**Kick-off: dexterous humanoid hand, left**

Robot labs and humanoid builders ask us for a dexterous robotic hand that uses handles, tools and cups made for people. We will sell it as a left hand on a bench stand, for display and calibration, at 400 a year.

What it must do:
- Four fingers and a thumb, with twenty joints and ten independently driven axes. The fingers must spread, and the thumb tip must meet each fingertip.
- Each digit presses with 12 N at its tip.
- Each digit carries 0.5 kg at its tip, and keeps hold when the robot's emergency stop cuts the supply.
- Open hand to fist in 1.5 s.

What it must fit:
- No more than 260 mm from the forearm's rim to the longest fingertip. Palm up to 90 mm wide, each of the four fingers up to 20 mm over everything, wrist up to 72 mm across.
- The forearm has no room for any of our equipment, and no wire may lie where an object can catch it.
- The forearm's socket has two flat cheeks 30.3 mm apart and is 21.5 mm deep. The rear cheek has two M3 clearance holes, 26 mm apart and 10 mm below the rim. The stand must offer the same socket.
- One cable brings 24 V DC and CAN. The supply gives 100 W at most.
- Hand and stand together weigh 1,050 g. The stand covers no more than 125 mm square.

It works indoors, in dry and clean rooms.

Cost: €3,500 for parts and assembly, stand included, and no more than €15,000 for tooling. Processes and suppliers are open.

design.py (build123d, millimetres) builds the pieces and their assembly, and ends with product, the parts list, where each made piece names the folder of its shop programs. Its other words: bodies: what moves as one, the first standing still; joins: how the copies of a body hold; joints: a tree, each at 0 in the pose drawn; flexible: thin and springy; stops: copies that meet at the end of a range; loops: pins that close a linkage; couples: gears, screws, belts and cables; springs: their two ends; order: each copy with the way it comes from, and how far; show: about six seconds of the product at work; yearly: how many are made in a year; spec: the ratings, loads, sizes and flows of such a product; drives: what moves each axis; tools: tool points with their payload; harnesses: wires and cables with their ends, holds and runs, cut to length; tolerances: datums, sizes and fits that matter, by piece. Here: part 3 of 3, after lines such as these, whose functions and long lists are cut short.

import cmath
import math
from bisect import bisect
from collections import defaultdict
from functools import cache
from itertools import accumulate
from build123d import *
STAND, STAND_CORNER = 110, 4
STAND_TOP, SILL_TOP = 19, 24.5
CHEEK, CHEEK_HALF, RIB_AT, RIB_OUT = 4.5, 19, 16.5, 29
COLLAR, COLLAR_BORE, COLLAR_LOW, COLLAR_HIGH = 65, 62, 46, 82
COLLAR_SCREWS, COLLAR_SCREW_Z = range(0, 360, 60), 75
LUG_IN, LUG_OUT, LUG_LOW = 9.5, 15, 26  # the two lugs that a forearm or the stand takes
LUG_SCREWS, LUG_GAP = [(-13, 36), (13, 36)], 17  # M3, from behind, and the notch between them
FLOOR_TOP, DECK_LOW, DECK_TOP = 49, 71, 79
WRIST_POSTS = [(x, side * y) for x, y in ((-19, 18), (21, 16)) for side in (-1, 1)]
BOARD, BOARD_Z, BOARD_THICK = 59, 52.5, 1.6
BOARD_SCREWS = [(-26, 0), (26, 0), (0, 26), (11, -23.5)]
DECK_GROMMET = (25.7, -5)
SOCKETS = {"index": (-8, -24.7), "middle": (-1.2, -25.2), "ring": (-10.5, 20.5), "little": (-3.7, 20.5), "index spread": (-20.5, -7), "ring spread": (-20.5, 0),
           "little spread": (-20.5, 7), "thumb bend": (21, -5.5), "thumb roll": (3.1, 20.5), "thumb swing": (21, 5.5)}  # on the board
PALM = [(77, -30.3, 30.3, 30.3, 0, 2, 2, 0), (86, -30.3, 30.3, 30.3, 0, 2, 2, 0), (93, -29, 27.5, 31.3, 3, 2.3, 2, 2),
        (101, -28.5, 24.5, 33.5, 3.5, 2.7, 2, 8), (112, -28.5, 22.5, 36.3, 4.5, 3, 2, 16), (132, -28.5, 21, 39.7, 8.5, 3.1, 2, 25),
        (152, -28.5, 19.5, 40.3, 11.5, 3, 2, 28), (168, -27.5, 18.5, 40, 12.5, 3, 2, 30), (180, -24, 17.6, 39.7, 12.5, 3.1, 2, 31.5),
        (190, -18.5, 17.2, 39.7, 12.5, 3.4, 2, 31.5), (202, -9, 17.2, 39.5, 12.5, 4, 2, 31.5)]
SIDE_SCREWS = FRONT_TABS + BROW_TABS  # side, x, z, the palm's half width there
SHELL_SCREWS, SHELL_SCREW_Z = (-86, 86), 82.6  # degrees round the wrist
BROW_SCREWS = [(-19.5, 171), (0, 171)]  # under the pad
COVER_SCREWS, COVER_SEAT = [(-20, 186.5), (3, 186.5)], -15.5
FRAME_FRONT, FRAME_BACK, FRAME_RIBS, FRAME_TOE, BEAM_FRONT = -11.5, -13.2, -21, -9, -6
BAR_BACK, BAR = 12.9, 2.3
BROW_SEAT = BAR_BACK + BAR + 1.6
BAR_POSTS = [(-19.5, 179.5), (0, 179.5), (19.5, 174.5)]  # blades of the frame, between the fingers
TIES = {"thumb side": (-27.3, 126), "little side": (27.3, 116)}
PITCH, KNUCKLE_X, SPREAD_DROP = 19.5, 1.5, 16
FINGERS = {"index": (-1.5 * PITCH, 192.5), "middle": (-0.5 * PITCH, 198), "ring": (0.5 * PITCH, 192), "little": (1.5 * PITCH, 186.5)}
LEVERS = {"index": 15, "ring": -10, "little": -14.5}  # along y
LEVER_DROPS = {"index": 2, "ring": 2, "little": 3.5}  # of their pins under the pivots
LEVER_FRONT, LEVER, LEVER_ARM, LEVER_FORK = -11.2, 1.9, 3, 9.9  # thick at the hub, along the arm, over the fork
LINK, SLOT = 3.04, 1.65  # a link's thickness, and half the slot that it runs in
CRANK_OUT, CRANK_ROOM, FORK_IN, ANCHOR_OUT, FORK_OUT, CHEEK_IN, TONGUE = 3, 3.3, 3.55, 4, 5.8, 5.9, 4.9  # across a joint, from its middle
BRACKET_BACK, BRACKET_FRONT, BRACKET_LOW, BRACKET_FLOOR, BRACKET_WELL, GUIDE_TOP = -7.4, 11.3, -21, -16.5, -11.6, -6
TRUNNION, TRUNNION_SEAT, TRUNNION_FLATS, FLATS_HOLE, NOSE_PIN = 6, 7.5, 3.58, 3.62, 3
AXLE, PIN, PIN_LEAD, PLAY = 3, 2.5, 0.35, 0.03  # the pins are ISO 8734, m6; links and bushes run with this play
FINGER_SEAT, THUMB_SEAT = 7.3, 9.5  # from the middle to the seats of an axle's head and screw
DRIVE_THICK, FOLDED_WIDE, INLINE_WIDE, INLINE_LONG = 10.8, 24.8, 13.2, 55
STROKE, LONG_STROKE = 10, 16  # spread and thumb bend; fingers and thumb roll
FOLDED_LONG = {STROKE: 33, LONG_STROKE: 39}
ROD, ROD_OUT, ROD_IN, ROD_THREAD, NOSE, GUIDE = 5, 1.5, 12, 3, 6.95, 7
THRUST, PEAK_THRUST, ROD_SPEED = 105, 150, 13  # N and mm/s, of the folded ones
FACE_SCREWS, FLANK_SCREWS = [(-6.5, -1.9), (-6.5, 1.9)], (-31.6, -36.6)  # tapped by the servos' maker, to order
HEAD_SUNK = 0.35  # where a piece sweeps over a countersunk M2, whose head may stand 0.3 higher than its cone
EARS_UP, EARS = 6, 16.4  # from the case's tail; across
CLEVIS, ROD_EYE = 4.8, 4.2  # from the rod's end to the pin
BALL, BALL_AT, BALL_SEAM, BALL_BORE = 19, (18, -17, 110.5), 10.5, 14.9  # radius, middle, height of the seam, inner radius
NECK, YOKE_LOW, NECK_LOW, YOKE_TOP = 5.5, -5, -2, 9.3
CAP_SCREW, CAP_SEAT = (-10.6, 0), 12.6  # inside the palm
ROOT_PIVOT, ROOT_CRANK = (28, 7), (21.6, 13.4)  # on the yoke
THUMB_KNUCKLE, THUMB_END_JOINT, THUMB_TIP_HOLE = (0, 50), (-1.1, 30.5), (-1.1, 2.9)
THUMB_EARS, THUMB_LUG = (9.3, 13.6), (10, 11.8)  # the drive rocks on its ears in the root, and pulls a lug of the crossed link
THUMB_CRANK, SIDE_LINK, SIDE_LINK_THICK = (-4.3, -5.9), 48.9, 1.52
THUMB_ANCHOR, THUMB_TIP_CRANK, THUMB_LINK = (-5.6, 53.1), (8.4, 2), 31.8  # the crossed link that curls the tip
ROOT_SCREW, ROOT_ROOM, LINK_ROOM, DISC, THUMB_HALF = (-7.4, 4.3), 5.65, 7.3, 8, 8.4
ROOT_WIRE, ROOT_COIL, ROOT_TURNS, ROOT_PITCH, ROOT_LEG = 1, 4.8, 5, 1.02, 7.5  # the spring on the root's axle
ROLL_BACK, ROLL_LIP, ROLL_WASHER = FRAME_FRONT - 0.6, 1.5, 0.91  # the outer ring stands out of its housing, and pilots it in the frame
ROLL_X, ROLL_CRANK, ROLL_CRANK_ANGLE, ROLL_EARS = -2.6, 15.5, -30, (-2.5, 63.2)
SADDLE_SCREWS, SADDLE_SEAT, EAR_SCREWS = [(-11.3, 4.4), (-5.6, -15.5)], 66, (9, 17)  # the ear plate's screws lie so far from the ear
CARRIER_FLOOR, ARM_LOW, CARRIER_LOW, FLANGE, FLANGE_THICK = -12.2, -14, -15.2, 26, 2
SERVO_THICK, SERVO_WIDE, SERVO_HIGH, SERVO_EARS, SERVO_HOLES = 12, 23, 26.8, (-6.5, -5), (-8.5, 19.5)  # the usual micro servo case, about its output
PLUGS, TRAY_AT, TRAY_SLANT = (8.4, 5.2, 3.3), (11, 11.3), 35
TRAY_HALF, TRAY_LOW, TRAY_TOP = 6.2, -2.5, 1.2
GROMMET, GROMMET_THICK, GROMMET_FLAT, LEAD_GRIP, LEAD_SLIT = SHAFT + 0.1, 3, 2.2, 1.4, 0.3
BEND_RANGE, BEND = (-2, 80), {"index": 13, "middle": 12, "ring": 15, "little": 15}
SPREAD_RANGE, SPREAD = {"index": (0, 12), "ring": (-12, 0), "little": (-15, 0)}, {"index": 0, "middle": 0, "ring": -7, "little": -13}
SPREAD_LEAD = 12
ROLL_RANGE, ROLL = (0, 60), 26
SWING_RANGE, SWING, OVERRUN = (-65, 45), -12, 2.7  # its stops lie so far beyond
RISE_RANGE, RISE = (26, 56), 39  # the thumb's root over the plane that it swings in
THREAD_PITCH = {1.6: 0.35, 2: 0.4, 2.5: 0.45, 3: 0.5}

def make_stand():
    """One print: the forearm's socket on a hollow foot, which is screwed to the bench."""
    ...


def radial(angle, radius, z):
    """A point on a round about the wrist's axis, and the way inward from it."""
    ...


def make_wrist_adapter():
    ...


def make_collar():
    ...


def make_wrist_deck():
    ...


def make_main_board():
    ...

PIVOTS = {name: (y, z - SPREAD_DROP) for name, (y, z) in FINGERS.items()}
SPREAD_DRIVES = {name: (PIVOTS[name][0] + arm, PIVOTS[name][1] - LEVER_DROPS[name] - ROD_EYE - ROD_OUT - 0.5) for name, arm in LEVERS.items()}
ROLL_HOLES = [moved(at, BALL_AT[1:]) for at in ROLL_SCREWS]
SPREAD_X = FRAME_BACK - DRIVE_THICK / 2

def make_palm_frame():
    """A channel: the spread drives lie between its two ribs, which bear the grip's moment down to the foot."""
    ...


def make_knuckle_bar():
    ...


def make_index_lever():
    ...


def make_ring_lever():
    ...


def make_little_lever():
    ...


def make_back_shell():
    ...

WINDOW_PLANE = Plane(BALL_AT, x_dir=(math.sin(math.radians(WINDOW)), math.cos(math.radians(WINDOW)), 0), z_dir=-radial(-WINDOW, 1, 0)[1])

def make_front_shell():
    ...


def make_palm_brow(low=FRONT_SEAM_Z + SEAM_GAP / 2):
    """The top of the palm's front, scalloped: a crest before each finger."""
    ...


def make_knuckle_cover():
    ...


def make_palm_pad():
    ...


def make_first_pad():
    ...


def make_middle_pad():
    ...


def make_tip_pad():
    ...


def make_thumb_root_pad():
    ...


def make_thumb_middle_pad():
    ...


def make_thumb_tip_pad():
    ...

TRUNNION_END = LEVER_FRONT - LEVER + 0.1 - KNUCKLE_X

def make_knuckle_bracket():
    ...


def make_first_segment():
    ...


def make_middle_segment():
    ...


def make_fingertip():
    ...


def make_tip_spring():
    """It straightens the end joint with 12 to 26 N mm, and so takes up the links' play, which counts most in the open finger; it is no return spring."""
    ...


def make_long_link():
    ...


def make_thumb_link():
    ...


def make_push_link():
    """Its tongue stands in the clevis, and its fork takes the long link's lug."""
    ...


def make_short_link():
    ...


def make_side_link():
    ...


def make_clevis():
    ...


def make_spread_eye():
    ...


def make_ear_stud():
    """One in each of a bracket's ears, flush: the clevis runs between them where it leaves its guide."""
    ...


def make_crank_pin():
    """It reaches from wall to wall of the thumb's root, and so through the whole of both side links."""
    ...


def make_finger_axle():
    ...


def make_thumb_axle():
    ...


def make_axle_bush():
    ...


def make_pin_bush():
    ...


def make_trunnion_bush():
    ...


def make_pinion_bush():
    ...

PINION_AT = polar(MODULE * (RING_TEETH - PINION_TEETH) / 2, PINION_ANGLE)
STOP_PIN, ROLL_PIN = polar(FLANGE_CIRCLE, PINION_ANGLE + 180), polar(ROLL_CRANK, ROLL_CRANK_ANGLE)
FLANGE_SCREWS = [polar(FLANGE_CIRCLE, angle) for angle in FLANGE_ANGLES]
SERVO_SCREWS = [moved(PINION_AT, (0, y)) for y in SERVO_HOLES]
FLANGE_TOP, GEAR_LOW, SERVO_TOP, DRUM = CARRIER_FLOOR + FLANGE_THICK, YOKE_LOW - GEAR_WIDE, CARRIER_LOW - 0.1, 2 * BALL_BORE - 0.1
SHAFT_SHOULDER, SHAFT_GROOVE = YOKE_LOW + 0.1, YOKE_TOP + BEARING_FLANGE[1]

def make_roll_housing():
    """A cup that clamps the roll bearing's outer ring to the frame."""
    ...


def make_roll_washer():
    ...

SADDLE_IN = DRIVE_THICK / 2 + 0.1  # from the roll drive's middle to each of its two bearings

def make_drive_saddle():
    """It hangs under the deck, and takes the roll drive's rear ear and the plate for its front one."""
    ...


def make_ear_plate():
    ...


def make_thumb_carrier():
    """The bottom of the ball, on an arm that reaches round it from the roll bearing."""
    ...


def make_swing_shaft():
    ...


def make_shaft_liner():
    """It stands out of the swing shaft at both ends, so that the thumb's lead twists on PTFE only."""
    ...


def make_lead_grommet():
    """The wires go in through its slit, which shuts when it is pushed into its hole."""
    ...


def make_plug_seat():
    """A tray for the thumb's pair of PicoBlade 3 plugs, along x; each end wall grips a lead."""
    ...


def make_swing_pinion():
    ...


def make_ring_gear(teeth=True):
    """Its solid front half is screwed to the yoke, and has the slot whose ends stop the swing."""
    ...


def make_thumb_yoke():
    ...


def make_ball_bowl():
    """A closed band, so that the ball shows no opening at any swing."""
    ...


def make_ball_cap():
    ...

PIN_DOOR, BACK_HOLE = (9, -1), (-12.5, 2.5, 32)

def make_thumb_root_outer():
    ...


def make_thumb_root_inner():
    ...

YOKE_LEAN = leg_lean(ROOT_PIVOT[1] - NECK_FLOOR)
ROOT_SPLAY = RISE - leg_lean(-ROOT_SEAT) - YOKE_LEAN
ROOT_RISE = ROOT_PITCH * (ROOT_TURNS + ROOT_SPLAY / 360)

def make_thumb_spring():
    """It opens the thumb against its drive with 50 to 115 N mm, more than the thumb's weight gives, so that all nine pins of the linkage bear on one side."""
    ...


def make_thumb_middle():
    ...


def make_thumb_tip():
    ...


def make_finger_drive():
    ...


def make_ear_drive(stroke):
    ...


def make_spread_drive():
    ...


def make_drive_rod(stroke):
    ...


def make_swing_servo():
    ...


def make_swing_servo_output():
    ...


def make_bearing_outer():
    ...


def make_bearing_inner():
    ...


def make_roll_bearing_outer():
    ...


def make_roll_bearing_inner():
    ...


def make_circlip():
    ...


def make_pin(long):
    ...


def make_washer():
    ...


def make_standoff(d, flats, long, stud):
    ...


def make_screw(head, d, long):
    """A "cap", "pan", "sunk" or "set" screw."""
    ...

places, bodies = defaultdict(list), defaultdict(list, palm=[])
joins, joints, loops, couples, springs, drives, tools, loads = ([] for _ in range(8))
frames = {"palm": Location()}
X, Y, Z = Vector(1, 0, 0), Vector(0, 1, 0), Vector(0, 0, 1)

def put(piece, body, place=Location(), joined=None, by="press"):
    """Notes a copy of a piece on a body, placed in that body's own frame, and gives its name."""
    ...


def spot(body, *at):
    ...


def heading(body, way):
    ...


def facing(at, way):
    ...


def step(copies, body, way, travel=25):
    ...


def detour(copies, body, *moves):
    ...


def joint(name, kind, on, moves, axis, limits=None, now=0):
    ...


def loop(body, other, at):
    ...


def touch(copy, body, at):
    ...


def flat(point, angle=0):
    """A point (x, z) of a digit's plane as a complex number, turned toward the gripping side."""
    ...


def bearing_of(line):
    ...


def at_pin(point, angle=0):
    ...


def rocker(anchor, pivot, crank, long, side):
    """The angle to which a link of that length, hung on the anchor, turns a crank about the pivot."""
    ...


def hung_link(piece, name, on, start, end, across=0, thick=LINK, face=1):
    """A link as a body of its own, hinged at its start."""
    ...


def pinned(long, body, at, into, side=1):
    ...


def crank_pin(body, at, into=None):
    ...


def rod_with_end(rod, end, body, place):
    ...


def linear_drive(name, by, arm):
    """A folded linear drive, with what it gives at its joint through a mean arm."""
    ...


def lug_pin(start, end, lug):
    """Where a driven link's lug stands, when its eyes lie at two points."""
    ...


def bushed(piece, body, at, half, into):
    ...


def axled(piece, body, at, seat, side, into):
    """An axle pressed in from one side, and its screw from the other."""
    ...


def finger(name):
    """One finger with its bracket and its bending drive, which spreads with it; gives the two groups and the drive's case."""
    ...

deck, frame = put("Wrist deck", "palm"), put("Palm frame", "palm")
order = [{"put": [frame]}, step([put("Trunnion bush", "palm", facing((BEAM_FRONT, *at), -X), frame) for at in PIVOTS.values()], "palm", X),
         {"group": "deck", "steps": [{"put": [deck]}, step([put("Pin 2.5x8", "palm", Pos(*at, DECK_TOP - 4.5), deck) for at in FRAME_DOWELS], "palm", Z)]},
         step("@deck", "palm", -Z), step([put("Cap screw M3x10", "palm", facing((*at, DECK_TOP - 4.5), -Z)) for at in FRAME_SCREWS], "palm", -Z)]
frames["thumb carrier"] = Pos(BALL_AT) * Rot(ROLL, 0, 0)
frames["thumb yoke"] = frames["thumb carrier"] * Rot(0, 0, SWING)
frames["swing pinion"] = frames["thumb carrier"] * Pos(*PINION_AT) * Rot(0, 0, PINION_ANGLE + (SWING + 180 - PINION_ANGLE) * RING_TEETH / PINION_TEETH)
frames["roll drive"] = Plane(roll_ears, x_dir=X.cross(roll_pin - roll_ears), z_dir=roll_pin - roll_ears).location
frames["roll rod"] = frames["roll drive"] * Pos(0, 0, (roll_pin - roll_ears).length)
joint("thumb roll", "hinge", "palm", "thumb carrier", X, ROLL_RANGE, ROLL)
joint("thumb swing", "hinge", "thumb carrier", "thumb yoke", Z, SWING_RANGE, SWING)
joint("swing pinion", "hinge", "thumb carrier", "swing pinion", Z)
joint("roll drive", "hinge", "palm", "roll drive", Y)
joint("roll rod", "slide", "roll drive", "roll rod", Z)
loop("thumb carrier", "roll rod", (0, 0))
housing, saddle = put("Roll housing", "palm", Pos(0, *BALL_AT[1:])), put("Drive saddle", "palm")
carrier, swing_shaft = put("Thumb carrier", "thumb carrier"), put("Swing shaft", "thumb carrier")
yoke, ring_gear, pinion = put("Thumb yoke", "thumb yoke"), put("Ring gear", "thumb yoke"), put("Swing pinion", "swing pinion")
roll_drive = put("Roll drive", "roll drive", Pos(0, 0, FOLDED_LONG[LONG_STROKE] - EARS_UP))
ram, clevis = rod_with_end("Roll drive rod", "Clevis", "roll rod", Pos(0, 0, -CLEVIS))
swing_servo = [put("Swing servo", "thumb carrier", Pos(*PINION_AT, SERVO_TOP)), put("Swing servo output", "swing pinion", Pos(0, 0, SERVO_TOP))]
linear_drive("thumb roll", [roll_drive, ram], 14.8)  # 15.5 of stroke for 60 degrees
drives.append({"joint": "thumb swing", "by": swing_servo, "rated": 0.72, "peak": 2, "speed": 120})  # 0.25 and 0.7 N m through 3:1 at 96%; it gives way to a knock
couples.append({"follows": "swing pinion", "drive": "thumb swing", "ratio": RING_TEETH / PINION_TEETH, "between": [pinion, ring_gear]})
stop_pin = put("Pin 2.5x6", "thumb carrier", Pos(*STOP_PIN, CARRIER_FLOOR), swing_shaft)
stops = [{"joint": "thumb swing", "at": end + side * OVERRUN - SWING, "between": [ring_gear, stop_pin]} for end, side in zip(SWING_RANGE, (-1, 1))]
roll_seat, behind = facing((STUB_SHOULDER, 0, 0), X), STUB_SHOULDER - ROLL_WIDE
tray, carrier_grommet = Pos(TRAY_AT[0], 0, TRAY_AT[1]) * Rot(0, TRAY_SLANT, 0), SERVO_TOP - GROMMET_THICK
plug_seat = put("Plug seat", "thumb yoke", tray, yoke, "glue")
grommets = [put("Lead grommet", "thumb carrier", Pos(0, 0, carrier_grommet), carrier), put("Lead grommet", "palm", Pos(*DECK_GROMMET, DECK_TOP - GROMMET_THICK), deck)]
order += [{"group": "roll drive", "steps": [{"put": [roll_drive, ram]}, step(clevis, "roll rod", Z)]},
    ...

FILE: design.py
          {"group": "ball", "steps": [
              {"put": [carrier]}, step(put("Pinion bush", "thumb carrier", facing((*PINION_AT, CARRIER_FLOOR), -Z), carrier), "thumb carrier", Z),
              step("@roll drive", "roll rod", -Z), step(put("Pin 2.5x6", "thumb carrier", facing((ROLL_X - BALL_AT[0] + 3, *ROLL_PIN), -X), carrier), "palm", -X),
              step(housing, "palm", -X), step([put("Roll bearing outer ring", "palm", Pos(BALL_AT) * roll_seat), put("Roll bearing inner ring", "thumb carrier", roll_seat)], "palm", -X),
              step(put("Roll washer", "thumb carrier", facing((behind, 0, 0), -X)), "palm", -X), step(put("Cap screw M2.5x6", "thumb carrier", facing((behind - ROLL_WASHER, 0, 0), -X)), "palm", -X),
              step("@swing shaft", "thumb carrier", Z), step([put("Sunk screw M2x5", "thumb carrier", Pos(*at, FLANGE_TOP - HEAD_SUNK)) for at in FLANGE_SCREWS], "thumb carrier", Z),
              step(pinion, "thumb carrier", Z), step(swing_servo, "thumb carrier", -Z),
              step([put("Pan screw M2x5", "thumb carrier", facing((*at, SERVO_TOP + SERVO_EARS[0]), -Z)) for at in SERVO_SCREWS], "thumb carrier", -Z),
              step("@yoke", "thumb yoke", Z, 30), step(put("Circlip", "thumb carrier", Pos(0, 0, SHAFT_GROOVE + 0.02), swing_shaft, "snap"), "thumb yoke", Z, 10),
              step(plug_seat, "thumb yoke", Z), step(grommets[0], "thumb carrier", -Z, 30),
              step(put("Ball cap", "thumb yoke"), "thumb yoke", Z), step(put("Cap screw M2x8", "thumb yoke", Pos(*CAP_SCREW, CAP_SEAT)), "thumb yoke", Z)]},
          detour("@ball", "palm", (3, 0, 0), (1.4, 0, 5), (0, 0, 19), (50, 0, 0)), step([put("Cap screw M2.5x6", "palm", facing((FRAME_BACK, *at), -X)) for at in ROLL_HOLES], "palm", -X),
          {"group": "saddle", "steps": [{"put": [saddle]}, step(put("Axle bush", "palm", facing((ROLL_X - SADDLE_IN, *ROLL_EARS), -X), saddle), "palm", X)]},
          step("@saddle", "palm", -X, 40), step([put("Cap screw M3x10", "palm", facing((*at, SADDLE_SEAT), -Z)) for at in SADDLE_SCREWS], "palm", -Z),
          step(put("Ear plate", "palm", Plane((ROLL_X + SADDLE_IN, *ROLL_EARS), x_dir=-Y, z_dir=X).location), "palm", X),
          step([put("Cap screw M3x8", "palm", facing((ROLL_X + SADDLE_IN + LINK, ROLL_EARS[0] - off, ROLL_EARS[1]), X)) for off in EAR_SCREWS], "palm", X)]


def trunnion_screw(name):
    base, end = f"{name} bracket", Vector(LEVER_FRONT - LEVER - KNUCKLE_X, 0, -SPREAD_DROP)
    return [step(put("Washer", base, facing(end, -X)), "palm", -X), step(put("Pan screw M2x4", base, facing(end - 0.3 * X, -X)), "palm", -X)]


# The spread drives with their levers go behind the frame while its front is still bare, and a driver reaches their screws over the ball; then the fingers
finger_drives, spread_drives, finger_steps = {}, {}, []
for name in FINGERS:
    groups, finger_drives[name] = finger(name)
    finger_steps += [*groups, detour(f"@{name}", f"{name} bracket", (12, 0, 0), (25, 0, 75)), *trunnion_screw(name)]

for name, (y, z) in SPREAD_DRIVES.items():
    rod, tilt = f"{name} spread rod", math.radians(SPREAD[name])
    frames[rod] = Pos(SPREAD_X, y, PIVOTS[name][1] + LEVERS[name] * math.tan(tilt) - LEVER_DROPS[name] / math.cos(tilt))
    joint(rod, "slide", "palm", rod, Z)
    loops.append({"type": "slot", "between": [f"{name} bracket", rod], "at": spot(rod), "axis": list(X), "along": heading(f"{name} bracket", Y)})
    spread_drives[name] = put("Spread drive", "palm", Pos(SPREAD_X, y, z))
    lever = put(f"{name.title()} lever", f"{name} bracket", Pos(LEVER_FRONT - KNUCKLE_X, 0, -SPREAD_DROP))
    ram, eye = rod_with_end("Spread drive rod", "Spread eye", rod, Pos(0, 0, -ROD_EYE) * Rot(0, 0, 90))
    drives.append({"joint": f"{name} spread", "by": [spread_drives[name], ram], "rated": 70 * abs(LEVERS[name]) / 1000, "peak": 100 * abs(LEVERS[name]) / 1000, "speed": 60})  # 70 and 100 N on the lever
    order += [{"group": rod, "steps": [{"put": [spread_drives[name], ram]}, step(eye, rod, Z), step(lever, rod, Z), step(put("Pin 2.5x6", rod, facing((3, 0, 0), -X), eye), rod, -X)]},
              step(f"@{rod}", "palm", -X), step([put("Sunk screw M2x4", "palm", facing((FRAME_FRONT - HEAD_SUNK, y, z + drop), X)) for drop in FLANK_SCREWS], "palm", X, 15)]
order += [*finger_steps, step(put("Knuckle bar", "palm"), "palm", X, 15), step([put("Sunk screw M2x5", "palm", facing((BAR_BACK + BAR, *at), X)) for at in BAR_POSTS], "palm", X, 15)]
bodies["palm"] += bodies.pop("middle bracket")  # the middle finger doesn't spread
for entry in joints:
    entry["on"] = entry["on"].replace("middle bracket", "palm")
    if entry["name"] == "ring spread":
        entry["after"] = {"little spread": -SPREAD_LEAD - SPREAD["little"]}

# The board on the wrist adapter, and the palm's front, which goes on before the thumb
adapter, board, front_shell = put("Wrist adapter", "palm"), put("Main board", "palm", Pos(0, 0, BOARD_Z)), put("Front shell", "palm")
order += [step(grommets[1], "palm", Z, 5), step([put("Wrist post", "palm", facing((*at, DECK_LOW), -Z)) for at in WRIST_POSTS], "palm", -Z),
          {"group": "wrist", "steps": [{"put": [adapter]}, step(board, "palm", Z), step([put("Pan screw M2x5", "palm", Pos(*at, BOARD_Z + BOARD_THICK)) for at in BOARD_SCREWS], "palm", Z)]},
          step("@wrist", "palm", -Z), step([put("Sunk screw M3x8", "palm", facing((*at, COLLAR_LOW + 0.1), -Z)) for at in WRIST_POSTS], "palm", -Z),
          step(front_shell, "palm", WINDOW_PLANE.z_dir, 55)]

# The thumb
frames["thumb root"] = frames["thumb yoke"] * Pos(ROOT_PIVOT[0], 0, ROOT_PIVOT[1]) * Rot(0, 0, 180) * Rot(0, RISE - 90, 0)
crank = flat((ROOT_PIVOT[0] - ROOT_CRANK[0], ROOT_CRANK[1] - ROOT_PIVOT[1]), 90 - RISE)
curl = rocker(crank, flat(THUMB_KNUCKLE), THUMB_CRANK, SIDE_LINK, 1)
hook = rocker((flat(THUMB_ANCHOR) - flat(THUMB_KNUCKLE)) * flat((0, 1), -curl), flat(THUMB_END_JOINT), THUMB_TIP_CRANK, THUMB_LINK, -1)
tip_pin = flat(THUMB_KNUCKLE) + flat(THUMB_END_JOINT, curl) + flat(THUMB_TIP_CRANK, curl + hook)
pull = lug_pin(flat(THUMB_ANCHOR), tip_pin, THUMB_LUG) - flat(THUMB_EARS)
frames["thumb middle"] = frames["thumb root"] * at_pin(flat(THUMB_KNUCKLE), curl)
frames["thumb tip"] = frames["thumb middle"] * at_pin(flat(THUMB_END_JOINT), hook)
frames["thumb drive"] = frames["thumb root"] * at_pin(flat(THUMB_EARS), bearing_of(pull))
frames["thumb rod"] = frames["thumb drive"] * Pos(0, 0, abs(pull))
joint("thumb bend", "hinge", "thumb yoke", "thumb root", Y, RISE_RANGE, RISE)
joint("thumb middle joint", "hinge", "thumb root", "thumb middle", Y)
joint("thumb end joint", "hinge", "thumb middle", "thumb tip", Y)
joint("thumb drive", "hinge", "thumb root", "thumb drive", Y)
joint("thumb rod", "slide", "thumb drive", "thumb rod", Z)
outer, inner, middle, tip = put("Thumb root outer", "thumb root"), put("Thumb root inner", "thumb root"), put("Thumb middle", "thumb middle"), put("Thumb tip", "thumb tip")
thumb_drive = put("Thumb drive", "thumb drive", Pos(0, 0, FOLDED_LONG[STROKE] - EARS_UP))
ram, clevis = rod_with_end("Thumb drive rod", "Clevis", "thumb rod", Pos(0, 0, -CLEVIS))
across = (NECK + LINK_ROOM) / 2
far_pin = (frames["thumb yoke"].inverse() * frames["thumb middle"] * at_pin(flat(THUMB_CRANK))).position
side_links = [hung_link("Side link", "thumb side links", "thumb yoke", flat(ROOT_CRANK), flat((far_pin.X, far_pin.Z)), across, SIDE_LINK_THICK, -1),
              put("Side link", "thumb side links", Plane((0, SIDE_LINK_THICK / 2 - across, 0), x_dir=Z, z_dir=-Y).location)]
tip_link = hung_link("Thumb link", "thumb link", "thumb root", flat(THUMB_ANCHOR), tip_pin)
loop("thumb rod", "thumb link", THUMB_LUG[::-1])
loop("thumb side links", "thumb middle", THUMB_CRANK)
loop("thumb link", "thumb tip", THUMB_TIP_CRANK)
linear_drive("thumb bend", [thumb_drive, ram], 18.6)  # 9.8 of stroke for 30 degrees; rated, and less its spring, the tip presses with 12 N all the way
touch(tip, "thumb tip", (9.4, 18))
coil = Pos(ROOT_PIVOT[0], 0, ROOT_PIVOT[1]) * Rot(0, -YOKE_LEAN, 0) * Plane((0, ROOT_RISE / 2, 0), x_dir=-Z, z_dir=-Y).location
leg_ends = [coil * Pos(ROOT_COIL / 2, -ROOT_LEG, 0), coil * Rot(0, 0, ROOT_SPLAY) * Pos(ROOT_COIL / 2, ROOT_LEG, ROOT_RISE)]
thumb_spring = put("Thumb spring", "thumb yoke", coil)
springs.append({"copy": thumb_spring, "from": ["thumb yoke", spot("thumb yoke", *leg_ends[0].position)], "to": ["thumb root", spot("thumb yoke", *leg_ends[1].position)]})
ear_bushes = [step(put("Axle bush", "thumb root", facing((THUMB_EARS[0], side * ROOT_ROOM, THUMB_EARS[1]), side * Y), half), "thumb root", -side * Y, 10) for side, half in ((-1, inner), (1, outer))]
order += [{"group": "thumb drive", "steps": [{"put": [thumb_drive, ram]}, step(clevis, "thumb rod", Z), step(tip_link, "thumb rod", Z), pinned(6, "thumb link", THUMB_LUG[::-1], tip_link)]},
          {"group": "thumb end", "steps": [
              {"put": [middle]}, *bushed("Axle bush", "thumb middle", (0, 0), NECK, middle), *bushed("Pin bush", "thumb middle", THUMB_END_JOINT, TONGUE, middle),
              crank_pin("thumb middle", THUMB_CRANK, middle), step("@thumb drive", "thumb middle", X, 35), step(tip, "thumb tip", Z),
              pinned(14, "thumb tip", (0, 0), tip), pinned(14, "thumb tip", THUMB_TIP_CRANK, tip),
              step(put("Thumb middle pad", "thumb middle", joined=middle, by="glue"), "thumb middle", X, 10),
              step(put("Thumb tip pad", "thumb tip", joined=tip, by="glue"), "thumb tip", (1, 0, 0.5), 12)]},
          {"group": "outer half", "steps": [{"put": [outer]}, ear_bushes[1]]},
          {"group": "thumb", "steps": [  # stacked in the inner half, which lies on the bench; it is tried there, and goes on and off the hand as one
              {"put": [inner]}, ear_bushes[0], pinned(8, "thumb root", THUMB_ANCHOR, inner),
              step(side_links[0], "thumb root", Y), step("@thumb end", "thumb root", Y), step(side_links[1], "thumb root", Y, 6), step("@outer half", "thumb root", Y),
              step(put("Cap screw M1.6x8", "thumb root", facing((ROOT_SCREW[0], 4, ROOT_SCREW[1]), Y)), "thumb root", Y), *axled("Thumb axle", "thumb root", THUMB_KNUCKLE, THUMB_SEAT, 1, inner),
              step(put("Thumb root pad", "thumb root", joined=outer, by="glue"), "thumb root", X, 12)]},
          step(thumb_spring, "thumb yoke", (1, 0, 1)),  # it waits on a slave pin, which the axle pushes out
          step("@thumb", "thumb root", Z), *axled("Thumb axle", "thumb root", (0, 0), THUMB_SEAT, 1, inner),
          crank_pin("thumb yoke", ROOT_CRANK),
          step(put("Set screw M3x2.5", "thumb root", facing((PIN_DOOR[0], -LINK_ROOM - 2.5, PIN_DOOR[1]), -Y)), "thumb root", -Y, 10)]


def radial_screws(angles, radius, z):
    return [step(put("Sunk screw M2x5", "palm", facing(at, -way)), "palm", -way, 10) for at, way in (radial(angle, radius, z) for angle in angles)]


# Shells, collar and stand
order += [step(put("Palm brow", "palm"), "palm", X, 15), step([put("Sunk screw M2x4", "palm", facing((BROW_SEAT, *at), X)) for at in BROW_SCREWS], "palm", X, 10),
          step(put("Back shell", "palm"), "palm", -X, 50),
          *[step(put("Sunk screw M2x4", "palm", facing((x, side * (half - 0.2), z), side * Y)), "palm", side * Y, 10) for side, x, z, half in SIDE_SCREWS],
          *radial_screws(SHELL_SCREWS, PALM[0][3] - 0.1, SHELL_SCREW_Z),
          step(put("Knuckle cover", "palm"), "palm", -X, 40), step([put("Pan screw M2x5", "palm", facing((COVER_SEAT - 1.2, *at), -X)) for at in COVER_SCREWS], "palm", -X, 12),
          step(put("Palm pad", "palm", joined=front_shell, by="glue"), "palm", X, 6),
          step(put("Collar", "palm"), "palm", -Z, 60), *radial_screws(COLLAR_SCREWS, COLLAR / 2 - 0.1, COLLAR_SCREW_Z),
          step(put("Stand", "palm"), "palm", -Z, 30), step([put("Cap screw M3x10", "palm", facing((-LUG_OUT - CHEEK, *at), -X)) for at in LUG_SCREWS], "palm", -X)]

# Two pads lie over a seam. They are on transfer tape, and peel off for service
joins += [["Thumb root pad-1", inner, "glue"], ["Palm pad-1", "Palm brow-1", "glue"]]
# Every screw goes in with low-strength threadlocker, which is not listed as a join


# ---------------------------------------------------------------- wiring
# Rails: 24 V, 4.2 A peak, from the host with CAN, by the host lead, J1, a 5 A fuse and a FET that blocks a reversed supply; the host's stop button cuts it.
# Three step-down converters give 8 V, 5 A each. A servo stalls at about 1.1 A, so all ten may stall at once:
#   U1, 3.3 A: index (J2), middle (J3), thumb bend (J9)
#   U2, 4.4 A: ring (J4), little (J5), thumb roll (J10), thumb swing (J11)
#   U3, 3.3 A: the three spreads (J6 to J8)
# U4 makes 3.3 V, 0.1 A, straight from the 24 V, for CAN and for the controller, which measures the supply.
# Each servo has its own driver and absolute position sensor, and takes 8 V, through a slow 1 A fuse of its own, and the servo bus by a
# three-wire lead. The lead screws lock themselves and hold without current; the thumb's swing lets go, and has no brake yet.
# The ball's lead is threaded down the lined swing shaft on the bench, before the cap goes on, and gets its board plug there. Its three loose wires twist
# with the swing, and loop with the roll between two grommets. The thumb plugs into it in the open neck of the yoke.

SERVO_LEAD = [("GND", "black", 0.4), ("{axis}_8V", "red", 0.4), ("SERVO", "yellow", 0.01)]  # net, colour, amps
HOST_LEAD = [("VIN", "AWG22 silicone red", 2), ("GND", "AWG22 silicone black", 2), ("CANH", "AWG26 silicone black", 0.05), ("CANL", "AWG26 silicone grey", 0.05)]
SPREAD_RUNS = {"index": 59, "ring": 59, "little": 55}
BALL_LEAD_WAY = [(3.7, 15.5), (1.1, 14.4), (0, 11), (0, 0), (0, -12)]  # over under the cap, and down the swing shaft


def cores(drive):
    axis = drive.removeprefix("thumb ").replace(" ", "_").upper()
    return [(net.format(axis=axis), colour, amps) for net, colour, amps in SERVO_LEAD]


def lead(unit, body, at, out):
    return {"on": unit, "by": "lead", "at": spot(body, *at), "out": heading(body, out)}


def servo_wires(drive, start, end):
    return [[net, f"{start}.{pin}", f"{end}.{pin}", f"AWG30 flex {colour}", amps] for pin, (net, colour, amps) in enumerate(cores(drive), 1)]


def in_tray(x):
    return spot("thumb yoke", *(tray * Pos(x, 0, 0)).position)


def along_tray(way):
    return heading("thumb yoke", (tray * Pos(way, 0, 0)).position - tray.position)


def tray_plug(way, mates):
    return {"on": plug_seat, "by": "PicoBlade 3", "at": in_tray(0), "out": along_tray(way), "row": heading("thumb yoke", Y), "mates": mates}


def tray_grip(way):
    return {"by": plug_seat, "at": in_tray(way * (TRAY_HALF + PLUGS[0] / 2) / 2), "along": along_tray(way)}


def harness(name, after, leads, holds, runs, /, **plug):
    """Drives' leads, each to its socket on the board."""
    ends, wires = dict(leads), []
    for drive in leads:
        ends[f"{drive} plug"] = {"board": board, "ref": f"J{list(SOCKETS).index(drive) + 2}", "keyed": "needn't be: each servo has its address on the bus"} | plug
        wires += servo_wires(drive, f"{drive} plug", drive)
    return {"name": name, "after": after, "ends": ends, "holds": holds, "runs": runs, "wires": wires}


def finger_leads(*names):
    return {name: lead(finger_drives[name], f"{name} bracket", (-8, 0, BRACKET_LOW - FOLDED_LONG[LONG_STROKE]), -Z) for name in names}


def frame_tie(side):
    y, z = TIES[side]
    return {"tie": {"tie": frame, "at": [FRAME_FRONT + 1.2, y + math.copysign(2.3, y), z], "along": [0, 0, -1]}}


harnesses = [
    harness("Index and middle leads", "@wrist", finger_leads("index", "middle"), frame_tie("thumb side") | {"fork": {"at": [-8.5, -23.6, 79], "along": [0, 0, -1]}},
            [["index", 27, "tie"], ["middle", 27, [-9, -18, 126], "tie"], ["tie", 55, [-8.5, -31.2, 111], [-9.6, -27, 100], [-9.4, -24, 88], "fork"],
             {"via": ["fork", 21, "index plug"], "cover": "braid"}, {"via": ["fork", 23, "middle plug"], "cover": "braid"}]),
    harness("Ring and little leads", "@wrist", finger_leads("ring", "little"), frame_tie("little side") | {"fork": {"at": [-5.5, 21.5, 79], "along": [0, 0, -1]}},
            [["ring", 40, "tie"], ["little", 32, "tie"], ["tie", 40, "fork"], ["fork", 22, "ring plug"], ["fork", 21, "little plug"]]),
    *[harness(f"{name.title()} spread lead", "@wrist", {f"{name} spread": lead(spread_drives[name], "palm", (FRAME_RIBS - 1.6, y, z - INLINE_LONG), -Z)}, {},
              [[f"{name} spread", SPREAD_RUNS[name], [-23.5, SOCKETS[f"{name} spread"][1], 77], f"{name} spread plug"]]) for name, (y, z) in SPREAD_DRIVES.items()],
    harness("Roll lead", "@wrist", {"thumb roll": lead(roll_drive, "roll drive", (-10, DRIVE_THICK / 2, 0), Y)}, {},
            [["thumb roll", 28, [9, 12, 65], [6, 19, 67], "thumb roll plug"]]),
    harness("Swing lead", "@wrist", {"thumb swing": lead(swing_servo[0], "thumb carrier", (PINION_AT[0] + SERVO_THICK / 2, 12, SERVO_TOP - 9), X)}, {},
            [["thumb swing", 55, [20, 7, 76], "thumb swing plug"]]),
    harness("Ball lead", grommets[0], {"thumb bend": tray_plug(-1, "Thumb lead.plug")},
            {"tray": tray_grip(-1), "carrier": {"by": grommets[0], "at": spot("thumb carrier", 0, 0, carrier_grommet + GROMMET_THICK / 2), "along": heading("thumb carrier", -Z)},
             "deck": {"by": grommets[1], "at": [*DECK_GROMMET, DECK_TOP - GROMMET_THICK / 2], "along": [0, 0, -1], "after": grommets[1]}},
            [["thumb bend", 2, "tray", 40, *[spot("thumb yoke", x, 0, z) for x, z in BALL_LEAD_WAY], "carrier", 35, "deck", 20, "thumb bend plug"]], fitted_in_place=True, after="@wrist"),
    {"name": "Thumb lead", "after": "@thumb", "ends": {"plug": tray_plug(1, "Ball lead.thumb bend"), "drive": lead(thumb_drive, "thumb drive", (-5.2, 0, -EARS_UP), -Z)},
     "holds": {"tray": tray_grip(1)}, "runs": [["plug", 2, "tray", 23, spot("thumb yoke", 20.5, 0, 6.5), spot("thumb yoke", 24.2, 0, 10.6), "drive"]], "wires": servo_wires("thumb bend", "plug", "drive")},
    {"name": "Host lead", "ends": {"hand": {"board": board, "ref": "J1"}, "host": {"by": "open", "at": [-32, STAND / 2, STAND_TOP + 2.5], "out": [0, -1, 0]}},
     "holds": {"sleeve": {"at": [-16, -28, 24], "along": [-1, 0.2, 0]}},
     "runs": [["hand", 28, [-4, -23, 27], "sleeve"], {"via": ["sleeve", 110, [-31, -21, 24], [-45, -8, 29], [-40, 10, 25], [-34, 32, 22], "host"], "cover": "sleeve"}],
     "wires": [[net, f"hand.{pin}", f"host.{pin}", wire, amps] for pin, (net, wire, amps) in enumerate(HOST_LEAD, 1)]},
]


# ---------------------------------------------------------------- the product

PALE, PAD = "#e4e4e1 paint", "#2b2d31 rubber"
FOLDED_DRIVE = f"micro linear servo actuator, folded, {{}} mount, 8 V, stroke {{}}, {THRUST} N, {ROD_SPEED} mm/s, self-locking lead screw, with potentiometer and driver"
FINGER_DRIVE, THUMB_DRIVE, ROLL_DRIVE = (FOLDED_DRIVE.format(*kind) for kind in (("face", LONG_STROKE), ("ear", STROKE), ("ear", LONG_STROKE)))
INLINE_DRIVE = f"micro linear servo actuator, in line, 8 V, stroke {STROKE}, 70 N, 18 mm/s, self-locking lead screw, with potentiometer and driver"
SWING_SERVO = "micro bus servo 23 x 12 x 26.8, 8 V, steel gears, 0.25 N m, stall 0.7 N m, 25T spline, with 360 degree absolute encoder and driver"
BEARING = "flanged ball bearing F686ZZ 6 x 13 x 5"  # static rating 440 N; the rated grip puts 160 N on each
ROLL_BEARING = "crossed roller bearing 10 x 21 x 5"  # RAU1005 class, static moment 5.9 N m; the rated grip makes 1.8


def copies(piece, part):
    return [place * part for place in places[piece]]


def made(folder, material, finish):
    return {"folder": folder, "material": material, "finish": finish}


def thread(male, d, start, end):
    return {"male": male, "d": d, "pitch": THREAD_PITCH[d], "from": start, "to": end}


def drive_rod(unit, grams):
    return {"bought": unit, "material": "stainless steel", "finish": "stainless steel", "grams": grams, "threads": [thread(False, 3, [0, 0, 0], [0, 0, -ROD_THREAD])]}


def dowel(long):
    return {"bought": f"hardened dowel pin {PIN} m6 x {long}, steel, ISO 8734", "material": "hardened steel, 60 HRC", "finish": "ground steel", "grams": round(0.0385 * long, 2)}


def standoff(d, long, stud):
    return {"bought": f"male-female hexagon standoff M{d} x {long} + {stud}, aluminium", "material": "aluminium", "finish": "aluminium", "grams": round(0.0075 * d * d * long, 1),
            "threads": [thread(True, d, [0, 0, 0], [0, 0, -stud]), thread(False, d, [0, 0, long], [0, 0, long - 2.5 * d])]}


def screw(head, d, long):
    if head == "sunk" and d == 2:
        return {"bought": f"countersunk cross-recess screw ISO 7046 M2 x {long}, stainless", "material": "stainless steel", "finish": "stainless steel", "grams": 0.13,
                "threads": [thread(True, d, [0, 0, -0.9], [0, 0, -long])]}
    standard = {"cap": "ISO4762", "pan": "ISO7045", "sunk": "ISO10642", "set": "ISO4026"}[head]
    return {"bought": f"{standard} M{d}x{long}", "finish": "stainless steel"}


def gesture(seconds, bends, spread, roll, swing, rise):
    move = {f"{name} knuckle": bend - BEND[name] for name, bend in zip(FINGERS, bends)}
    move |= {f"{name} spread": spread * sum(ends) - SPREAD[name] for name, ends in SPREAD_RANGE.items()}
    return {"move": move | {"thumb roll": roll - ROLL, "thumb swing": swing - SWING, "thumb bend": rise - RISE}, "seconds": seconds}


if __name__ == "__main__":
    assembly = Compound(children=[
        *copies("Stand", make_stand()),  # Stand
        *copies("Wrist adapter", make_wrist_adapter()),  # Wrist adapter
        *copies("Collar", make_collar()),  # Collar
        *copies("Wrist deck", make_wrist_deck()),  # Wrist deck
        *copies("Main board", make_main_board()),  # Main board
        *copies("Palm frame", make_palm_frame()),  # Palm frame
        *copies("Knuckle bar", make_knuckle_bar()),  # Knuckle bar
        *copies("Index lever", make_index_lever()),  # Index lever
        *copies("Ring lever", make_ring_lever()),  # Ring lever
        *copies("Little lever", make_little_lever()),  # Little lever
        *copies("Back shell", make_back_shell()),  # Back shell
        *copies("Front shell", make_front_shell()),  # Front shell
        *copies("Palm brow", make_palm_brow()),  # Palm brow
        *copies("Knuckle cover", make_knuckle_cover()),  # Knuckle cover
        *copies("Palm pad", make_palm_pad()),  # Palm pad
        *copies("First pad", make_first_pad()),  # First pad
        *copies("Middle pad", make_middle_pad()),  # Middle pad
        *copies("Tip pad", make_tip_pad()),  # Tip pad
        *copies("Thumb root pad", make_thumb_root_pad()),  # Thumb root pad
        *copies("Thumb middle pad", make_thumb_middle_pad()),  # Thumb middle pad
        *copies("Thumb tip pad", make_thumb_tip_pad()),  # Thumb tip pad
        *copies("Knuckle bracket", make_knuckle_bracket()),  # Knuckle bracket
        *copies("First segment", make_first_segment()),  # First segment
        *copies("Middle segment", make_middle_segment()),  # Middle segment
        *copies("Fingertip", make_fingertip()),  # Fingertip
        *copies("Tip spring", make_tip_spring()),  # Tip spring
        *copies("Push link", make_push_link()),  # Push link
        *copies("Long link", make_long_link()),  # Long link
        *copies("Short link", make_short_link()),  # Short link
        *copies("Thumb link", make_thumb_link()),  # Thumb link
        *copies("Side link", make_side_link()),  # Side link
        *copies("Clevis", make_clevis()),  # Clevis
        *copies("Spread eye", make_spread_eye()),  # Spread eye
        *copies("Finger axle", make_finger_axle()),  # Finger axle
        *copies("Thumb axle", make_thumb_axle()),  # Thumb axle
        *copies("Ear stud", make_ear_stud()),  # Ear stud
        *copies("Crank pin", make_crank_pin()),  # Crank pin
        *copies("Axle bush", make_axle_bush()),  # Axle bush
        *copies("Pin bush", make_pin_bush()),  # Pin bush
        *copies("Trunnion bush", make_trunnion_bush()),  # Trunnion bush
        *copies("Pinion bush", make_pinion_bush()),  # Pinion bush
        *copies("Roll housing", make_roll_housing()),  # Roll housing
        *copies("Roll washer", make_roll_washer()),  # Roll washer
        *copies("Drive saddle", make_drive_saddle()),  # Drive saddle
        *copies("Ear plate", make_ear_plate()),  # Ear plate
        *copies("Thumb carrier", make_thumb_carrier()),  # Thumb carrier
        *copies("Swing shaft", make_swing_shaft()),  # Swing shaft
        *copies("Shaft liner", make_shaft_liner()),  # Shaft liner
        *copies("Lead grommet", make_lead_grommet()),  # Lead grommet
        *copies("Plug seat", make_plug_seat()),  # Plug seat
        *copies("Swing pinion", make_swing_pinion()),  # Swing pinion
        *copies("Ring gear", make_ring_gear()),  # Ring gear
        *copies("Thumb yoke", make_thumb_yoke()),  # Thumb yoke
        *copies("Ball bowl", make_ball_bowl()),  # Ball bowl
        *copies("Ball cap", make_ball_cap()),  # Ball cap
        *copies("Thumb root outer", make_thumb_root_outer()),  # Thumb root outer
        *copies("Thumb root inner", make_thumb_root_inner()),  # Thumb root inner
        *copies("Thumb spring", make_thumb_spring()),  # Thumb spring
        *copies("Thumb middle", make_thumb_middle()),  # Thumb middle
        *copies("Thumb tip", make_thumb_tip()),  # Thumb tip
        *copies("Finger drive", make_finger_drive()),  # Finger drive
        *copies("Finger drive rod", make_drive_rod(LONG_STROKE)),  # Finger drive rod
        *copies("Thumb drive", make_ear_drive(STROKE)),  # Thumb drive
        *copies("Thumb drive rod", make_drive_rod(STROKE)),  # Thumb drive rod
        *copies("Spread drive", make_spread_drive()),  # Spread drive
        *copies("Spread drive rod", make_drive_rod(STROKE)),  # Spread drive rod
        *copies("Roll drive", make_ear_drive(LONG_STROKE)),  # Roll drive
        *copies("Roll drive rod", make_drive_rod(LONG_STROKE)),  # Roll drive rod
        *copies("Swing servo", make_swing_servo()),  # Swing servo
        *copies("Swing servo output", make_swing_servo_output()),  # Swing servo output
        *copies("Bearing outer ring", make_bearing_outer()),  # Bearing outer ring
        *copies("Bearing inner ring", make_bearing_inner()),  # Bearing inner ring
        *copies("Roll bearing outer ring", make_roll_bearing_outer()),  # Roll bearing outer ring
        *copies("Roll bearing inner ring", make_roll_bearing_inner()),  # Roll bearing inner ring
        *copies("Circlip", make_circlip()),  # Circlip
        *copies("Pin 2.5x6", make_pin(6)),  # Pin 2.5x6
        *copies("Pin 2.5x8", make_pin(8)),  # Pin 2.5x8
        *copies("Pin 2.5x10", make_pin(10)),  # Pin 2.5x10
        *copies("Pin 2.5x14", make_pin(14)),  # Pin 2.5x14
        *copies("Washer", make_washer()),  # Washer
        *copies("Wrist post", make_standoff(3, 5.5, DECK_LOW - FLOOR_TOP, 6)),  # Wrist post
        *copies("Cap screw M1.6x4", make_screw("cap", 1.6, 4)),  # Cap screw M1.6x4
        *copies("Cap screw M1.6x8", make_screw("cap", 1.6, 8)),  # Cap screw M1.6x8
        *copies("Cap screw M2x8", make_screw("cap", 2, 8)),  # Cap screw M2x8
        *copies("Cap screw M2.5x6", make_screw("cap", 2.5, 6)),  # Cap screw M2.5x6
        *copies("Cap screw M3x10", make_screw("cap", 3, 10)),  # Cap screw M3x10
        *copies("Cap screw M3x8", make_screw("cap", 3, 8)),  # Cap screw M3x8
        *copies("Pan screw M2x4", make_screw("pan", 2, 4)),  # Pan screw M2x4
        *copies("Pan screw M2x5", make_screw("pan", 2, 5)),  # Pan screw M2x5
        *copies("Set screw M3x2.5", make_screw("set", 3, 2.5)),  # Set screw M3x2.5
        *copies("Sunk screw M2x4", make_screw("sunk", 2, 4)),  # Sunk screw M2x4
        *copies("Sunk screw M2x5", make_screw("sunk", 2, 5)),  # Sunk screw M2x5
        *copies("Sunk screw M3x8", make_screw("sunk", 3, 8)),  # Sunk screw M3x8
    ])

product = {
    "name": "Dexterous linkage hand, left, on its stand",
    "yearly": 400,
    "pieces": {
        "Stand": made("stand", "PETG", "#e8182c plastic"),
        "Wrist adapter": made("wrist_adapter", "aluminium 6061-T6", "aluminium"),
        "Collar": made("collar", "aluminium 6061-T6", "aluminium"),
        "Wrist deck": made("wrist_deck", "aluminium 6061-T6", "aluminium"),
        "Main board": made("main_board", "FR4", "green plastic"),
        "Palm frame": made("palm_frame", "aluminium 7075-T6", "aluminium"),
        "Knuckle bar": made("knuckle_bar", "phosphor bronze", "bronze"),
        "Index lever": made("index_lever", "alloy steel 42CrMo4", "blackened steel"),
        "Ring lever": made("ring_lever", "alloy steel 42CrMo4", "blackened steel"),
        "Little lever": made("little_lever", "alloy steel 42CrMo4", "blackened steel"),
        "Back shell": made("back_shell", "nylon PA12", "black plastic"),
        "Front shell": made("front_shell", "aluminium 6061-T6", "aluminium"),
        "Palm brow": made("palm_brow", "aluminium 6061-T6", "aluminium"),
        "Knuckle cover": made("knuckle_cover", "aluminium 6061-T6", "aluminium"),
        "Palm pad": made("palm_pad", "silicone", PAD),
        "First pad": made("first_pad", "silicone", PAD),
        "Middle pad": made("middle_pad", "silicone", PAD),
        "Tip pad": made("tip_pad", "silicone", PAD),
        "Thumb root pad": made("thumb_root_pad", "silicone", PAD),
        "Thumb middle pad": made("thumb_middle_pad", "silicone", PAD),
        "Thumb tip pad": made("thumb_tip_pad", "silicone", PAD),
        "Knuckle bracket": made("knuckle_bracket", "aluminium 7075-T6", "aluminium"),
        "First segment": made("first_segment", "aluminium 7075-T6", PALE),
        "Middle segment": made("middle_segment", "aluminium 7075-T6", PALE),
        "Fingertip": made("fingertip", "aluminium 6061-T6", PALE),
        "Tip spring": made("tip_spring", "spring steel", "steel") | {"flexible": True},
        "Push link": made("push_link", "phosphor bronze", "bronze"),
        "Long link": made("long_link", "stainless steel 304", "stainless steel"),
        "Short link": made("short_link", "stainless steel 304", "stainless steel"),
        "Thumb link": made("thumb_link", "stainless steel 304", "stainless steel"),
        "Side link": made("side_link", "stainless steel 304", "stainless steel"),
        "Clevis": made("clevis", "phosphor bronze", "bronze"),
        "Spread eye": made("spread_eye", "phosphor bronze", "bronze"),
        "Finger axle": made("finger_axle", "stainless steel 303", "stainless steel"),
        "Thumb axle": made("thumb_axle", "stainless steel 303", "stainless steel"),

        "Ear stud": made("ear_stud", "stainless steel 303", "stainless steel"),
        "Crank pin": made("crank_pin", "hardened shaft steel", "ground steel"),
        "Axle bush": made("axle_bush", "phosphor bronze", "bronze"),
        "Pin bush": made("pin_bush", "phosphor bronze", "bronze"),
        "Trunnion bush": made("trunnion_bush", "phosphor bronze", "bronze"),
        "Pinion bush": made("pinion_bush", "phosphor bronze", "bronze"),
        "Roll housing": made("roll_housing", "aluminium 7075-T6", "aluminium"),
        "Roll washer": made("roll_washer", "stainless spring steel 301", "stainless steel"),
        "Drive saddle": made("drive_saddle", "aluminium 6061-T6", "aluminium"),
        "Ear plate": made("ear_plate", "phosphor bronze", "bronze"),
        "Thumb carrier": made("thumb_carrier", "aluminium 7075-T6", "aluminium"),
        "Swing shaft": made("swing_shaft", "alloy steel 42CrMo4", "blackened steel"),
        "Shaft liner": made("shaft_liner", "PTFE", "white plastic"),
        "Lead grommet": made("lead_grommet", "silicone", PAD),
        "Plug seat": made("plug_seat", "silicone", PAD),
        "Swing pinion": made("swing_pinion", "alloy steel 42CrMo4", "blackened steel"),
        "Ring gear": made("ring_gear", "alloy steel 42CrMo4", "blackened steel"),
        "Thumb yoke": made("thumb_yoke", "aluminium 7075-T6", "aluminium"),
        "Ball bowl": made("ball_bowl", "aluminium 6061-T6", "polished aluminium"),
        "Ball cap": made("ball_cap", "aluminium 6061-T6", "polished aluminium"),
        "Thumb root outer": made("thumb_root_outer", "aluminium 6061-T6", "aluminium"),
        "Thumb root inner": made("thumb_root_inner", "aluminium 6061-T6", "aluminium"),
        "Thumb spring": made("thumb_spring", "spring steel", "steel") | {"flexible": True},
        "Thumb middle": made("thumb_middle", "aluminium 7075-T6", PALE),
        "Thumb tip": made("thumb_tip", "aluminium 6061-T6", PALE),
        "Finger drive": {"bought": FINGER_DRIVE, "finish": "black aluminium", "grams": 24.5, "threads": [thread(False, 1.6, [*at, 0], [*at, -4.2]) for at in FACE_SCREWS]},
        "Finger drive rod": drive_rod(FINGER_DRIVE, 3.2),
        "Thumb drive": {"bought": THUMB_DRIVE, "finish": "black aluminium", "grams": 21.5},
        "Thumb drive rod": drive_rod(THUMB_DRIVE, 2.5),
        "Spread drive": {"bought": INLINE_DRIVE, "finish": "black aluminium", "grams": 18.5, "threads": [thread(False, 2, [DRIVE_THICK / 2, 0, z], [DRIVE_THICK / 2 - 3, 0, z]) for z in FLANK_SCREWS]},
        "Spread drive rod": drive_rod(INLINE_DRIVE, 2.5),
        "Roll drive": {"bought": ROLL_DRIVE, "finish": "black aluminium", "grams": 24.5},
        "Roll drive rod": drive_rod(ROLL_DRIVE, 3.2),
        "Swing servo": {"bought": SWING_SERVO, "finish": "black aluminium", "grams": 20},
        "Swing servo output": {"bought": SWING_SERVO, "material": "steel", "finish": "steel", "grams": 1},
        "Bearing outer ring": {"bought": BEARING, "material": "steel", "finish": "steel", "grams": 1.9},
        "Bearing inner ring": {"bought": BEARING, "material": "steel", "finish": "steel", "grams": 1.1},
        "Roll bearing outer ring": {"bought": ROLL_BEARING, "material": "steel", "finish": "steel", "grams": 5.3},
        "Roll bearing inner ring": {"bought": ROLL_BEARING, "material": "steel", "finish": "steel", "grams": 3.7},
        "Circlip": {"bought": "shaft circlip DIN 471 6 x 0.7, groove 5.7 x 0.8", "material": "spring steel", "finish": "blackened spring steel", "grams": 0.14, "flexible": True},
        "Pin 2.5x6": dowel(6),
        "Pin 2.5x8": dowel(8),
        "Pin 2.5x10": dowel(10),
        "Pin 2.5x14": dowel(14),
        "Washer": {"bought": "ISO7089 M2"},
        "Wrist post": standoff(3, DECK_LOW - FLOOR_TOP, 6),
        "Cap screw M1.6x4": screw("cap", 1.6, 4),
        "Cap screw M1.6x8": screw("cap", 1.6, 8),
        "Cap screw M2x8": screw("cap", 2, 8),
        "Cap screw M2.5x6": screw("cap", 2.5, 6),
        "Cap screw M3x10": screw("cap", 3, 10),
        "Cap screw M3x8": screw("cap", 3, 8),
        "Pan screw M2x4": screw("pan", 2, 4),
        "Pan screw M2x5": screw("pan", 2, 5),
        "Set screw M3x2.5": screw("set", 3, 2.5),
        "Sunk screw M2x4": screw("sunk", 2, 4),
        "Sunk screw M2x5": screw("sunk", 2, 5),
        "Sunk screw M3x8": screw("sunk", 3, 8),
    },
    "bodies": dict(bodies), "joins": joins, "joints": joints, "loops": loops, "couples": couples, "springs": springs, "drives": drives, "tools": tools,
    "stops": stops, "harnesses": harnesses,
    "tolerances": {"Knuckle bracket": {"features": [{"at": [TRUNNION_END + 1, side * TRUNNION_FLATS / 2, -SPREAD_DROP], "place": 0.01} for side in (-1, 1)]}},
    "order": order,
    "show": [gesture(1.0, (0, 0, 0, 0), 1, 55, -60, 27),
             gesture(1.2, (78, 78, 78, 78), 0, 20, -50, 40),
             gesture(0.9, (32.6, 20, 15, 12), 0, 15.4, 28, 38),
             gesture(0.5, (32.6, 20, 15, 12), 0, 15.4, 28, 53.2),
             gesture(0.6, (5, 5, 10, 31), 0, 0, 45, 38),
             gesture(0.5, (5, 5, 10, 31), 0, 0, 45, 47.2),
             gesture(1.2, (13, 13, 13, 13), 0.6, 26, -12, 39)],
    "spec": {"grams": 1050, "volts": 24, "watts": 100, "loads": loads},
}
